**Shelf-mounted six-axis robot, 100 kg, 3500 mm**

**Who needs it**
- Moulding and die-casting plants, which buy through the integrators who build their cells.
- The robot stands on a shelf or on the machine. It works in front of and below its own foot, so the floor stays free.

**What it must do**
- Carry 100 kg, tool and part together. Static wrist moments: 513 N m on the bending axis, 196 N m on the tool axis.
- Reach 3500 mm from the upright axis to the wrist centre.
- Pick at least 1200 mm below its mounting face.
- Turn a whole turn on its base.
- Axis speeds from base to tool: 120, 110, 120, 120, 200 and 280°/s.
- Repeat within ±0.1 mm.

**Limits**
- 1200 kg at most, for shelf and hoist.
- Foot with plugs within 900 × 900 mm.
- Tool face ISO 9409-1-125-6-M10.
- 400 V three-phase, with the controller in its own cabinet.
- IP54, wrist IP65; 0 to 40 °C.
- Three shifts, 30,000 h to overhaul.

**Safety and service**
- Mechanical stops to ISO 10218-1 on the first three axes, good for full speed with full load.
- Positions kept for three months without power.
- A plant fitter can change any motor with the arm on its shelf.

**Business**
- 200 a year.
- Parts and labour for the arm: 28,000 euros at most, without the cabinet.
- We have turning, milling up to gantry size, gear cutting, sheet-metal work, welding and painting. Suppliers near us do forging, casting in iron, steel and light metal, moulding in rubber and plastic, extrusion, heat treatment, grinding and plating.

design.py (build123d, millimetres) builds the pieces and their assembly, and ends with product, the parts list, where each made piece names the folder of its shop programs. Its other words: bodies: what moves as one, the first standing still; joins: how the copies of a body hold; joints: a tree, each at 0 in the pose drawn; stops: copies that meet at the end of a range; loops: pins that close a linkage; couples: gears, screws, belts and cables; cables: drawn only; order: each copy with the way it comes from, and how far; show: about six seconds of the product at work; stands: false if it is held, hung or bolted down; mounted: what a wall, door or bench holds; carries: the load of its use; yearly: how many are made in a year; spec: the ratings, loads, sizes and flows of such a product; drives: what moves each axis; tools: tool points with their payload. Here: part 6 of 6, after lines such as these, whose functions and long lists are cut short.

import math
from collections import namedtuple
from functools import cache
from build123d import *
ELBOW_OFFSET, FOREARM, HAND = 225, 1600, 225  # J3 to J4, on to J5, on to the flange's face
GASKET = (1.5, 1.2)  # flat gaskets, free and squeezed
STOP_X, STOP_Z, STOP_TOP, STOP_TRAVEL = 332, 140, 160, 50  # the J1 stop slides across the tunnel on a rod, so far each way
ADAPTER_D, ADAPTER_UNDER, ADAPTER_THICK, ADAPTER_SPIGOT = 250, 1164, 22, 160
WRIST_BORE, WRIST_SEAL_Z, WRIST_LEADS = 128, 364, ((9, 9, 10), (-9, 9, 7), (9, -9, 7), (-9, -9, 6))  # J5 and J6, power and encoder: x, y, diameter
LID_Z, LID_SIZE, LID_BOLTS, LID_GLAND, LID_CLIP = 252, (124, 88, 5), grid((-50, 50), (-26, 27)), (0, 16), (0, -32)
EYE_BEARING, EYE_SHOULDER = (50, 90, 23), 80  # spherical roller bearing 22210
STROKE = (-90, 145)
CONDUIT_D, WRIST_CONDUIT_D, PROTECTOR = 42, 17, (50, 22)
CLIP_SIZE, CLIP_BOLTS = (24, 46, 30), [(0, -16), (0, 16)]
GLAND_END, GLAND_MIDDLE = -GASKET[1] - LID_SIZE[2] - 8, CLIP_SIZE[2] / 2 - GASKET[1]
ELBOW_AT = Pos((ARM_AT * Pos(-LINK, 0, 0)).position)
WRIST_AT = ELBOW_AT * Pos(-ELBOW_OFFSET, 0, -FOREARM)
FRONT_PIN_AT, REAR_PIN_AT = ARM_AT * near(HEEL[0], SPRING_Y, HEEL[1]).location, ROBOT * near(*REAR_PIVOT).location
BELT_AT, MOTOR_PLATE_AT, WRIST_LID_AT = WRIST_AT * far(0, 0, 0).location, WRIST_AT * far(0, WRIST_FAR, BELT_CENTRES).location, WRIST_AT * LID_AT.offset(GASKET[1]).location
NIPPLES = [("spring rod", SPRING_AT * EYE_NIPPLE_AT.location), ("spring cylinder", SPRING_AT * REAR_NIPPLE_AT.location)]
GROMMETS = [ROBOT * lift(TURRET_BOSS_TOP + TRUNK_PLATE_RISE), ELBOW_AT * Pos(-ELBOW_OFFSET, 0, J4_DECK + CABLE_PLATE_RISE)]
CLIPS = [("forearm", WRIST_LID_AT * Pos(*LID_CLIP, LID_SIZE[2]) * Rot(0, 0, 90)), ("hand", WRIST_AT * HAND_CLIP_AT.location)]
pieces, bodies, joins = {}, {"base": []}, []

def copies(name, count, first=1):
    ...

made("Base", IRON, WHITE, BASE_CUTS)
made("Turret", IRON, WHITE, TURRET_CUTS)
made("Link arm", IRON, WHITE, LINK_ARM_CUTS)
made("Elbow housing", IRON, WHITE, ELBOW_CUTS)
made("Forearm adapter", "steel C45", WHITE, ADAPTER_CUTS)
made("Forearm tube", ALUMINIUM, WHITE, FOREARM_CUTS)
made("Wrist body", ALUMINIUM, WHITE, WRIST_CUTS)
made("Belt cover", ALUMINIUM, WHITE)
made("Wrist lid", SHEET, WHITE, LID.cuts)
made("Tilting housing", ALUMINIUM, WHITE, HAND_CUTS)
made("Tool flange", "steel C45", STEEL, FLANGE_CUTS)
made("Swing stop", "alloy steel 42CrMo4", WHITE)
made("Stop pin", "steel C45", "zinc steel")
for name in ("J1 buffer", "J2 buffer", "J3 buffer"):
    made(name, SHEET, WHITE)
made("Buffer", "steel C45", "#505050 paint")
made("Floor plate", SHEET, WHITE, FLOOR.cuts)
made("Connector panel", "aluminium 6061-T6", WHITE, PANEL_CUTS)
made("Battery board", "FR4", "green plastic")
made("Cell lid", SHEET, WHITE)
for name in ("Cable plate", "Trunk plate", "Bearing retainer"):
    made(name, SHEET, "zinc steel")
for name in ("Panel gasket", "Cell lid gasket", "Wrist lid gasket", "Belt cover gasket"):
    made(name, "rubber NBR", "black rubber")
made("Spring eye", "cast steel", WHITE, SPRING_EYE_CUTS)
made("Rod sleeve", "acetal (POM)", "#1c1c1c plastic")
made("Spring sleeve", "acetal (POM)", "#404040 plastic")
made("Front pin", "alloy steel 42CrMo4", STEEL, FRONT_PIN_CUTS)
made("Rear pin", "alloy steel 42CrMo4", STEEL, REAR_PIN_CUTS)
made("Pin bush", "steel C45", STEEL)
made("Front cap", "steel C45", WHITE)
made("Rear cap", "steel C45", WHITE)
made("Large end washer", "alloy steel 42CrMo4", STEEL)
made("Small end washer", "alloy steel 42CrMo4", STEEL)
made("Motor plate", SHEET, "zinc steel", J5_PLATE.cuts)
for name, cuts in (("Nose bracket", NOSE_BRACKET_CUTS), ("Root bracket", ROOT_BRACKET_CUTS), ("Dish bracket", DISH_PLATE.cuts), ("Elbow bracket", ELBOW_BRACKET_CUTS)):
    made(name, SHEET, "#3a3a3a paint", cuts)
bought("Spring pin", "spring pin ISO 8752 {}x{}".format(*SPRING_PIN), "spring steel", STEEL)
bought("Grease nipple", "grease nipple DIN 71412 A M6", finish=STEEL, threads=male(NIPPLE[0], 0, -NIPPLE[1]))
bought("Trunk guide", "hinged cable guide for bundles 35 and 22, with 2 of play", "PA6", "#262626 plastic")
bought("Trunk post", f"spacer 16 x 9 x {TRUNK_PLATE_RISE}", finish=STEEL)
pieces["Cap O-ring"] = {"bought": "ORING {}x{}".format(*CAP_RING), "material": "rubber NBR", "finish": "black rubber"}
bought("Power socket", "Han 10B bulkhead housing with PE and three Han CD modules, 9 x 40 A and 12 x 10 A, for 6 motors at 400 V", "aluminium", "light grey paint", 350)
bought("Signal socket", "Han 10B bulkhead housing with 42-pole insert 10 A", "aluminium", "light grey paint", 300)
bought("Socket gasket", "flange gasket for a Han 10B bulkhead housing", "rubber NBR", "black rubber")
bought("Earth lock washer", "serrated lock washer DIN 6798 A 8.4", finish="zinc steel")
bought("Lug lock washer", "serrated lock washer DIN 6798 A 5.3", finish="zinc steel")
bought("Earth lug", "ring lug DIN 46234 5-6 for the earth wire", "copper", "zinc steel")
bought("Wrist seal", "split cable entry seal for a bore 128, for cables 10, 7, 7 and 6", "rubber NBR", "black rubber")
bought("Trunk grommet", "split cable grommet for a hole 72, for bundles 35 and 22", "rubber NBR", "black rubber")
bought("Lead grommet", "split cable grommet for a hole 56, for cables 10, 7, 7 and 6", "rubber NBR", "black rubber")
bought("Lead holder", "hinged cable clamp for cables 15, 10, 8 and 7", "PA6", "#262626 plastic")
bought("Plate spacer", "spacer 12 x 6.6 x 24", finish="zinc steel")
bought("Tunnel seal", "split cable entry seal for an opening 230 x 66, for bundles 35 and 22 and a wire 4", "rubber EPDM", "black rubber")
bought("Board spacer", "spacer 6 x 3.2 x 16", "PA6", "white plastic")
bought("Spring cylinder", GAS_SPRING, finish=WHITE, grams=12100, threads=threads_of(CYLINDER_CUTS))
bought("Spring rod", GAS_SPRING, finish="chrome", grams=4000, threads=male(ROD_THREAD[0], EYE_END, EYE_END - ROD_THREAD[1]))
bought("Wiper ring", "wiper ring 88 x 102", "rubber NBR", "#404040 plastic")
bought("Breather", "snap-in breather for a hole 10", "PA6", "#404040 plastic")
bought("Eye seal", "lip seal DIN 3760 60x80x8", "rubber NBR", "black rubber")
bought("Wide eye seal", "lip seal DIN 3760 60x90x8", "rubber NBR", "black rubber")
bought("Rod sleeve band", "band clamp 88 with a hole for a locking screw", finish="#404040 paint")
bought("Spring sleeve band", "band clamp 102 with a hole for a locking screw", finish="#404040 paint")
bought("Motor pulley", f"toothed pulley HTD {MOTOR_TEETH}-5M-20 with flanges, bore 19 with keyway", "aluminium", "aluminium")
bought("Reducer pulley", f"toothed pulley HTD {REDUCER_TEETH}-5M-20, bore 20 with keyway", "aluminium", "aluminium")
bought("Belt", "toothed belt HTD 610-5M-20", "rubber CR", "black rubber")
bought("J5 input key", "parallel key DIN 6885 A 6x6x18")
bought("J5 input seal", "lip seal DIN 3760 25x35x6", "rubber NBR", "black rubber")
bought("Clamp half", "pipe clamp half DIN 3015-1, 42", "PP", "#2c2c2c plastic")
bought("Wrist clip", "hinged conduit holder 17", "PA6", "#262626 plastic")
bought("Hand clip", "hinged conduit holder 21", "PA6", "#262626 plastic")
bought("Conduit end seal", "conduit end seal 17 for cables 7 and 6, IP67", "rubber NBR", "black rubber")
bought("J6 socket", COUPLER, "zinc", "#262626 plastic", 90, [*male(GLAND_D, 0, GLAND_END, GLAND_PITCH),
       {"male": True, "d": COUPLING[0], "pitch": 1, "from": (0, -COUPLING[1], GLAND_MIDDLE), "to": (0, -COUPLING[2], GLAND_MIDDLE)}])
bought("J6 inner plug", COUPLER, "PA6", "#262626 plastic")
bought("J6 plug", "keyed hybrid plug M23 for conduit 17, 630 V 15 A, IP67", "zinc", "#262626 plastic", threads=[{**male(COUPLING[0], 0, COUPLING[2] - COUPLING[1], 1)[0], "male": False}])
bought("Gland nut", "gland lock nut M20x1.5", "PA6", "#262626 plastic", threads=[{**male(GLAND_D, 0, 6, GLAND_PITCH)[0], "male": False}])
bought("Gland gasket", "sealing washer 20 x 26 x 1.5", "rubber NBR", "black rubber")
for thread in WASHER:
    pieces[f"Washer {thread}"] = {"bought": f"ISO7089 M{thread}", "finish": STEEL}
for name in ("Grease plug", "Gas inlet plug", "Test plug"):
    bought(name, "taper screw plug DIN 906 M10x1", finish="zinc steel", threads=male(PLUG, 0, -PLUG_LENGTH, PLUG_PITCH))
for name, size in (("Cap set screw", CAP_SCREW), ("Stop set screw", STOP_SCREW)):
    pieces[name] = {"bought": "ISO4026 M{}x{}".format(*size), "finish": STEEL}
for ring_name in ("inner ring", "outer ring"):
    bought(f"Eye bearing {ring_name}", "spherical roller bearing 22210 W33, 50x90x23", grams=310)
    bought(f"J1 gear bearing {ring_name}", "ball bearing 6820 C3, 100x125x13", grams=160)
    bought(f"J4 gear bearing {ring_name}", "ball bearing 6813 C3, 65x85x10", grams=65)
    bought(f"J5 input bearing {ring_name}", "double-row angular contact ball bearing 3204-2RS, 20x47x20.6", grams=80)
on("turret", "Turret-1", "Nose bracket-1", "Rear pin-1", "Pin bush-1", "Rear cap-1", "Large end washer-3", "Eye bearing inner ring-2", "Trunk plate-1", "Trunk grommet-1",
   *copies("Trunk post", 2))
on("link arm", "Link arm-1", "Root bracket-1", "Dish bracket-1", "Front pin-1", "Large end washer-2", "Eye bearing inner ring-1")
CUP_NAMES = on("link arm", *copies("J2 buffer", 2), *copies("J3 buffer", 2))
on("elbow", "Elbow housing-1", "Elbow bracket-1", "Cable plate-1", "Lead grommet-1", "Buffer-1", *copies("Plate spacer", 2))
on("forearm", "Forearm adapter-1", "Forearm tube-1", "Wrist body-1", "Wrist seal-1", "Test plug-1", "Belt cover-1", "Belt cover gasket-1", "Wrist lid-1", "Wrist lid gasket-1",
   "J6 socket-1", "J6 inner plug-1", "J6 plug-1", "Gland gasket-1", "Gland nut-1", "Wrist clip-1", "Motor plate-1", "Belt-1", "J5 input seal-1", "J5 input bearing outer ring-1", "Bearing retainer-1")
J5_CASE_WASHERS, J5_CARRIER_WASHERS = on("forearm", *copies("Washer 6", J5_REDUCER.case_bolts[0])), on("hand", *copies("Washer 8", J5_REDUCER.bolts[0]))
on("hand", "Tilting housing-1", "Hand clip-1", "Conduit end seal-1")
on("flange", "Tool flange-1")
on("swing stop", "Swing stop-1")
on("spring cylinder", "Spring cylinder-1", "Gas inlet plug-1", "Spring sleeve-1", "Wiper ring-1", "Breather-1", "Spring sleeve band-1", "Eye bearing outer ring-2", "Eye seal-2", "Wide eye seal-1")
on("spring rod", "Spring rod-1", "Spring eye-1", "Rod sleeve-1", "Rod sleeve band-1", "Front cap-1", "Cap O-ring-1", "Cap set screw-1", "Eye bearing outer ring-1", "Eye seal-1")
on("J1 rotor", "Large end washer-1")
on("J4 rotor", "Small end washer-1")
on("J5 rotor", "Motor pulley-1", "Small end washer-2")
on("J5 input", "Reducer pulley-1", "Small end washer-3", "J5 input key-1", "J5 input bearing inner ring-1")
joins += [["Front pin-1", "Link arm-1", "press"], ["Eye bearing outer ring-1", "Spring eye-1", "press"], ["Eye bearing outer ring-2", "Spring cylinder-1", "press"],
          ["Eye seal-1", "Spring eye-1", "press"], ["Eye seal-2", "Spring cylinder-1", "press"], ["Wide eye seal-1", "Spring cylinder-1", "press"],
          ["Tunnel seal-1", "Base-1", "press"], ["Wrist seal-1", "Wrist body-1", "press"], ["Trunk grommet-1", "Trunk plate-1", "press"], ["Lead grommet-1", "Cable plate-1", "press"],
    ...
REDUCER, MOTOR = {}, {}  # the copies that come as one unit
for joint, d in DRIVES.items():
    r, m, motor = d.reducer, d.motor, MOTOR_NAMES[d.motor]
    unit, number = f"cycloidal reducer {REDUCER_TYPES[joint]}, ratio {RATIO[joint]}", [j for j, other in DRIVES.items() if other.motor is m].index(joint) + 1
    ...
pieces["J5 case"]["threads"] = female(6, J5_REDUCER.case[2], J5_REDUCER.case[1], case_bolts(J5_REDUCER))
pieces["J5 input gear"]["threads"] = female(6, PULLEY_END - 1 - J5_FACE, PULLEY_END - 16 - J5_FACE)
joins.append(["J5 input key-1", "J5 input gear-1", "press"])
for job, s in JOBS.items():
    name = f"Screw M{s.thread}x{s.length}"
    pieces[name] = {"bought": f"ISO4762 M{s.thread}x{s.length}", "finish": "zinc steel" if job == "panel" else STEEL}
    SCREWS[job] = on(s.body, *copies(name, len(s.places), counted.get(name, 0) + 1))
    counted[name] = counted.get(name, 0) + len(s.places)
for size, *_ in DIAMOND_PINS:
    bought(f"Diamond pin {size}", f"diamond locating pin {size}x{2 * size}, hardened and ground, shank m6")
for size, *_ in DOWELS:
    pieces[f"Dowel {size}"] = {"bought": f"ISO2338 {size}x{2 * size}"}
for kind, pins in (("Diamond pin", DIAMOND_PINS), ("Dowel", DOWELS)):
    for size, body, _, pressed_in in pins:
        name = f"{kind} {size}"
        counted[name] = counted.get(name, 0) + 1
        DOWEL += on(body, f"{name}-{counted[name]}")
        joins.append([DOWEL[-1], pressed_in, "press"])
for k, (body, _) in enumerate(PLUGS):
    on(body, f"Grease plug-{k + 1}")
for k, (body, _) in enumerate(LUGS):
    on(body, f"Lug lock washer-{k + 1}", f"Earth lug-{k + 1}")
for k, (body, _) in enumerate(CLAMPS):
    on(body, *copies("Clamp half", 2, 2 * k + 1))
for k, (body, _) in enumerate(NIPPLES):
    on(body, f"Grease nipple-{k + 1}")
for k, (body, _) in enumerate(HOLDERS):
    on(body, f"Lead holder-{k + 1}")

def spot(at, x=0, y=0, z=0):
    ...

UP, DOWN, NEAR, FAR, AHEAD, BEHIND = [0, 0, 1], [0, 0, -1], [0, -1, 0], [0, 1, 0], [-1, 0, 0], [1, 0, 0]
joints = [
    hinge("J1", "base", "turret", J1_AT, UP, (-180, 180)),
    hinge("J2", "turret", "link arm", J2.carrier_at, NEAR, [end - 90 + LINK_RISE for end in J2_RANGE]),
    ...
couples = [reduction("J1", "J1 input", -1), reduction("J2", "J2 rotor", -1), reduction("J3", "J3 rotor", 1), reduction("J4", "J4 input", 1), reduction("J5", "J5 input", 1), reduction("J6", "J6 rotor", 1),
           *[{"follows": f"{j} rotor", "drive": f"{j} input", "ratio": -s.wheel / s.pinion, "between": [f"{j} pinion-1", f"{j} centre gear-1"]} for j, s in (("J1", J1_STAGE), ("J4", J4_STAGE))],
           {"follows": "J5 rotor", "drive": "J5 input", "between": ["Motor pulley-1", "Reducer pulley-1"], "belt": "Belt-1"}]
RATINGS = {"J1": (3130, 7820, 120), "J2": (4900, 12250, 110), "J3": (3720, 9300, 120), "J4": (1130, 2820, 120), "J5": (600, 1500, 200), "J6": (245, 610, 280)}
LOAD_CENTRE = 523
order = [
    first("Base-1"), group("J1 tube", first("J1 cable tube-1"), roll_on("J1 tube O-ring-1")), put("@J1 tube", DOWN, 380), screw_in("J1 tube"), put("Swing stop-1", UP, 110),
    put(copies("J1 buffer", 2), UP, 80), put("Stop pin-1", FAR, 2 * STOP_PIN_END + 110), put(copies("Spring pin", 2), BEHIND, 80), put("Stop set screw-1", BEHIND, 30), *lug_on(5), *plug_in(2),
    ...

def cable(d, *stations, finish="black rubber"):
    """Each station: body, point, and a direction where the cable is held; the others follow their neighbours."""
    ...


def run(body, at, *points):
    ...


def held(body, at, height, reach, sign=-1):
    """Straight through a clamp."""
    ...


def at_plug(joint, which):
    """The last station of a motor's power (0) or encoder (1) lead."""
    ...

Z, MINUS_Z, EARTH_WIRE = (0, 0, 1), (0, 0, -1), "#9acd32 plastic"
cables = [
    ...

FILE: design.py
    # down the J4 tube and the forearm, where they twist between the grommet and the wrist's seal
    *[cable(d, *run("elbow", ELBOW_AT, (-278, -62, -230), (-252 + x, -28 + y, -214)), *run("elbow", GROMMETS[1], (x, y, 20, MINUS_Z), (x, y, -12, MINUS_Z)),
            *run("forearm", WRIST_AT, *[(x, y, z, MINUS_Z) for z in (ADAPTER_UNDER - 20, WRIST_SEAL_Z + 30, WRIST_SEAL_Z)]), *end)
      for (x, y, d), end in zip(WRIST_LEADS, (at_plug("J5", 0), at_plug("J5", 1), *(run("forearm", WRIST_LID_AT, (x, 46, -46), (x, LID_GLAND[1], LID_SIZE[2] + GASKET[1] + GLAND_END - 4, Z)) for x in (4, -4))))],
    # over J5 to the J6 motor
    cable(WRIST_CONDUIT_D, *held(*CLIPS[0], CLIP_SIZE[2] / 2, 16), *run("forearm", WRIST_AT, (0, -112, 110)), *run("hand", WRIST_AT, (0, -122, 0)),
          *run(*CLIPS[1], *[(x, 0, CLIP_SIZE[2] / 2, BEHIND) for x in (-16, 8)])),
    *[cable(d, *run(*CLIPS[1], *[(x, 4 - 8 * k, CLIP_SIZE[2] / 2, BEHIND) for x in (8, 22)]),
            *run("hand", WRIST_AT, (6 - 8 * k, -114, -157, NEAR), (14 - 8 * k, -138, -126, Z), (22, -128, -40), (20, -96, 20 + 42 * k)), *at_plug("J6", k)) for k, d in enumerate((7, 6))]]

product = {
    "name": "Shelf-mounted six-axis robot, 100 kg, 3500 mm",
    "yearly": 200,
    "pieces": pieces, "bodies": bodies, "joins": joins, "joints": joints, "couples": couples,
    "loops": [{"between": ["spring rod", "link arm"], "at": spot(FRONT_PIN_AT), "axis": NEAR}],
    "stops": [*[{"joint": "spring stroke", "at": end, "between": ["Spring rod-1", "Spring cylinder-1"]} for end in STROKE],
              *[{"joint": "swing stop", "at": end, "between": ["Swing stop-1", tube]} for end, tube in zip((-STOP_TRAVEL, STOP_TRAVEL), copies("J1 buffer", 2))]],
    "drives": [{"joint": j, "by": [MOTOR[j]["stator"], MOTOR[j]["rotor"]], "rated": rated, "peak": peak, "speed": speed, "brake": True} for j, (rated, peak, speed) in RATINGS.items()],
    "tools": [{"on": "Tool flange-1", "at": spot(WRIST_AT, z=-HAND), "payload_kg": 100}],
    "carries": [{"on": ["Tool flange-1"], "newtons": 981}],
    "order": order, "cables": cables,
    "stands": False, "mounted": ["Base-1"],  # by eight M20 screws and two dowels, which belong to the shelf
    "show": [{"move": {"J2": -38, "J3": 16, "J5": 22}, "seconds": 0.9},
             {"move": {"J1": 60, "J2": -68, "J3": -10, "J4": 90, "J5": 60, "J6": 170}, "seconds": 1.2},
             {"move": {"J1": 110, "J2": -30, "J3": -40, "J4": 180, "J5": -70, "J6": 360}, "seconds": 1.2},
             {"move": {"J2": 12, "J3": -48, "J5": -36}, "seconds": 0.8},
             {"move": {"J1": 55, "J2": -30, "J3": -15, "J4": 90, "J5": -20, "J6": 180}, "seconds": 1.2},
             {"move": {"J1": 0, "J2": 0, "J3": 0, "J4": 0, "J5": 0, "J6": 0}, "seconds": 1.2}],
    # the wrist is sealed to IP65, the rest to IP54; the load's weight is led in sideways, as it acts with the forearm level
    "spec": {"grams": 1050000, "volts": 400, "ip": 54, "mates": [["Tool flange-1", "PCD 125"]],
             "flows": [{"of": "grease", "in": spot(at, z=-2), "out": spot(pin, EYE_BEARING[1] / 2 - 4), "bore": 0.5} for (_, at), pin in zip(NIPPLES, (FRONT_PIN_AT, REAR_PIN_AT))],
             "loads": [{"on": "Tool flange-1", "newtons": 981, "way": BEHIND, "at": spot(WRIST_AT, z=-LOAD_CENTRE)}, {"joint": "J6", "newton_metres": 196}]}}
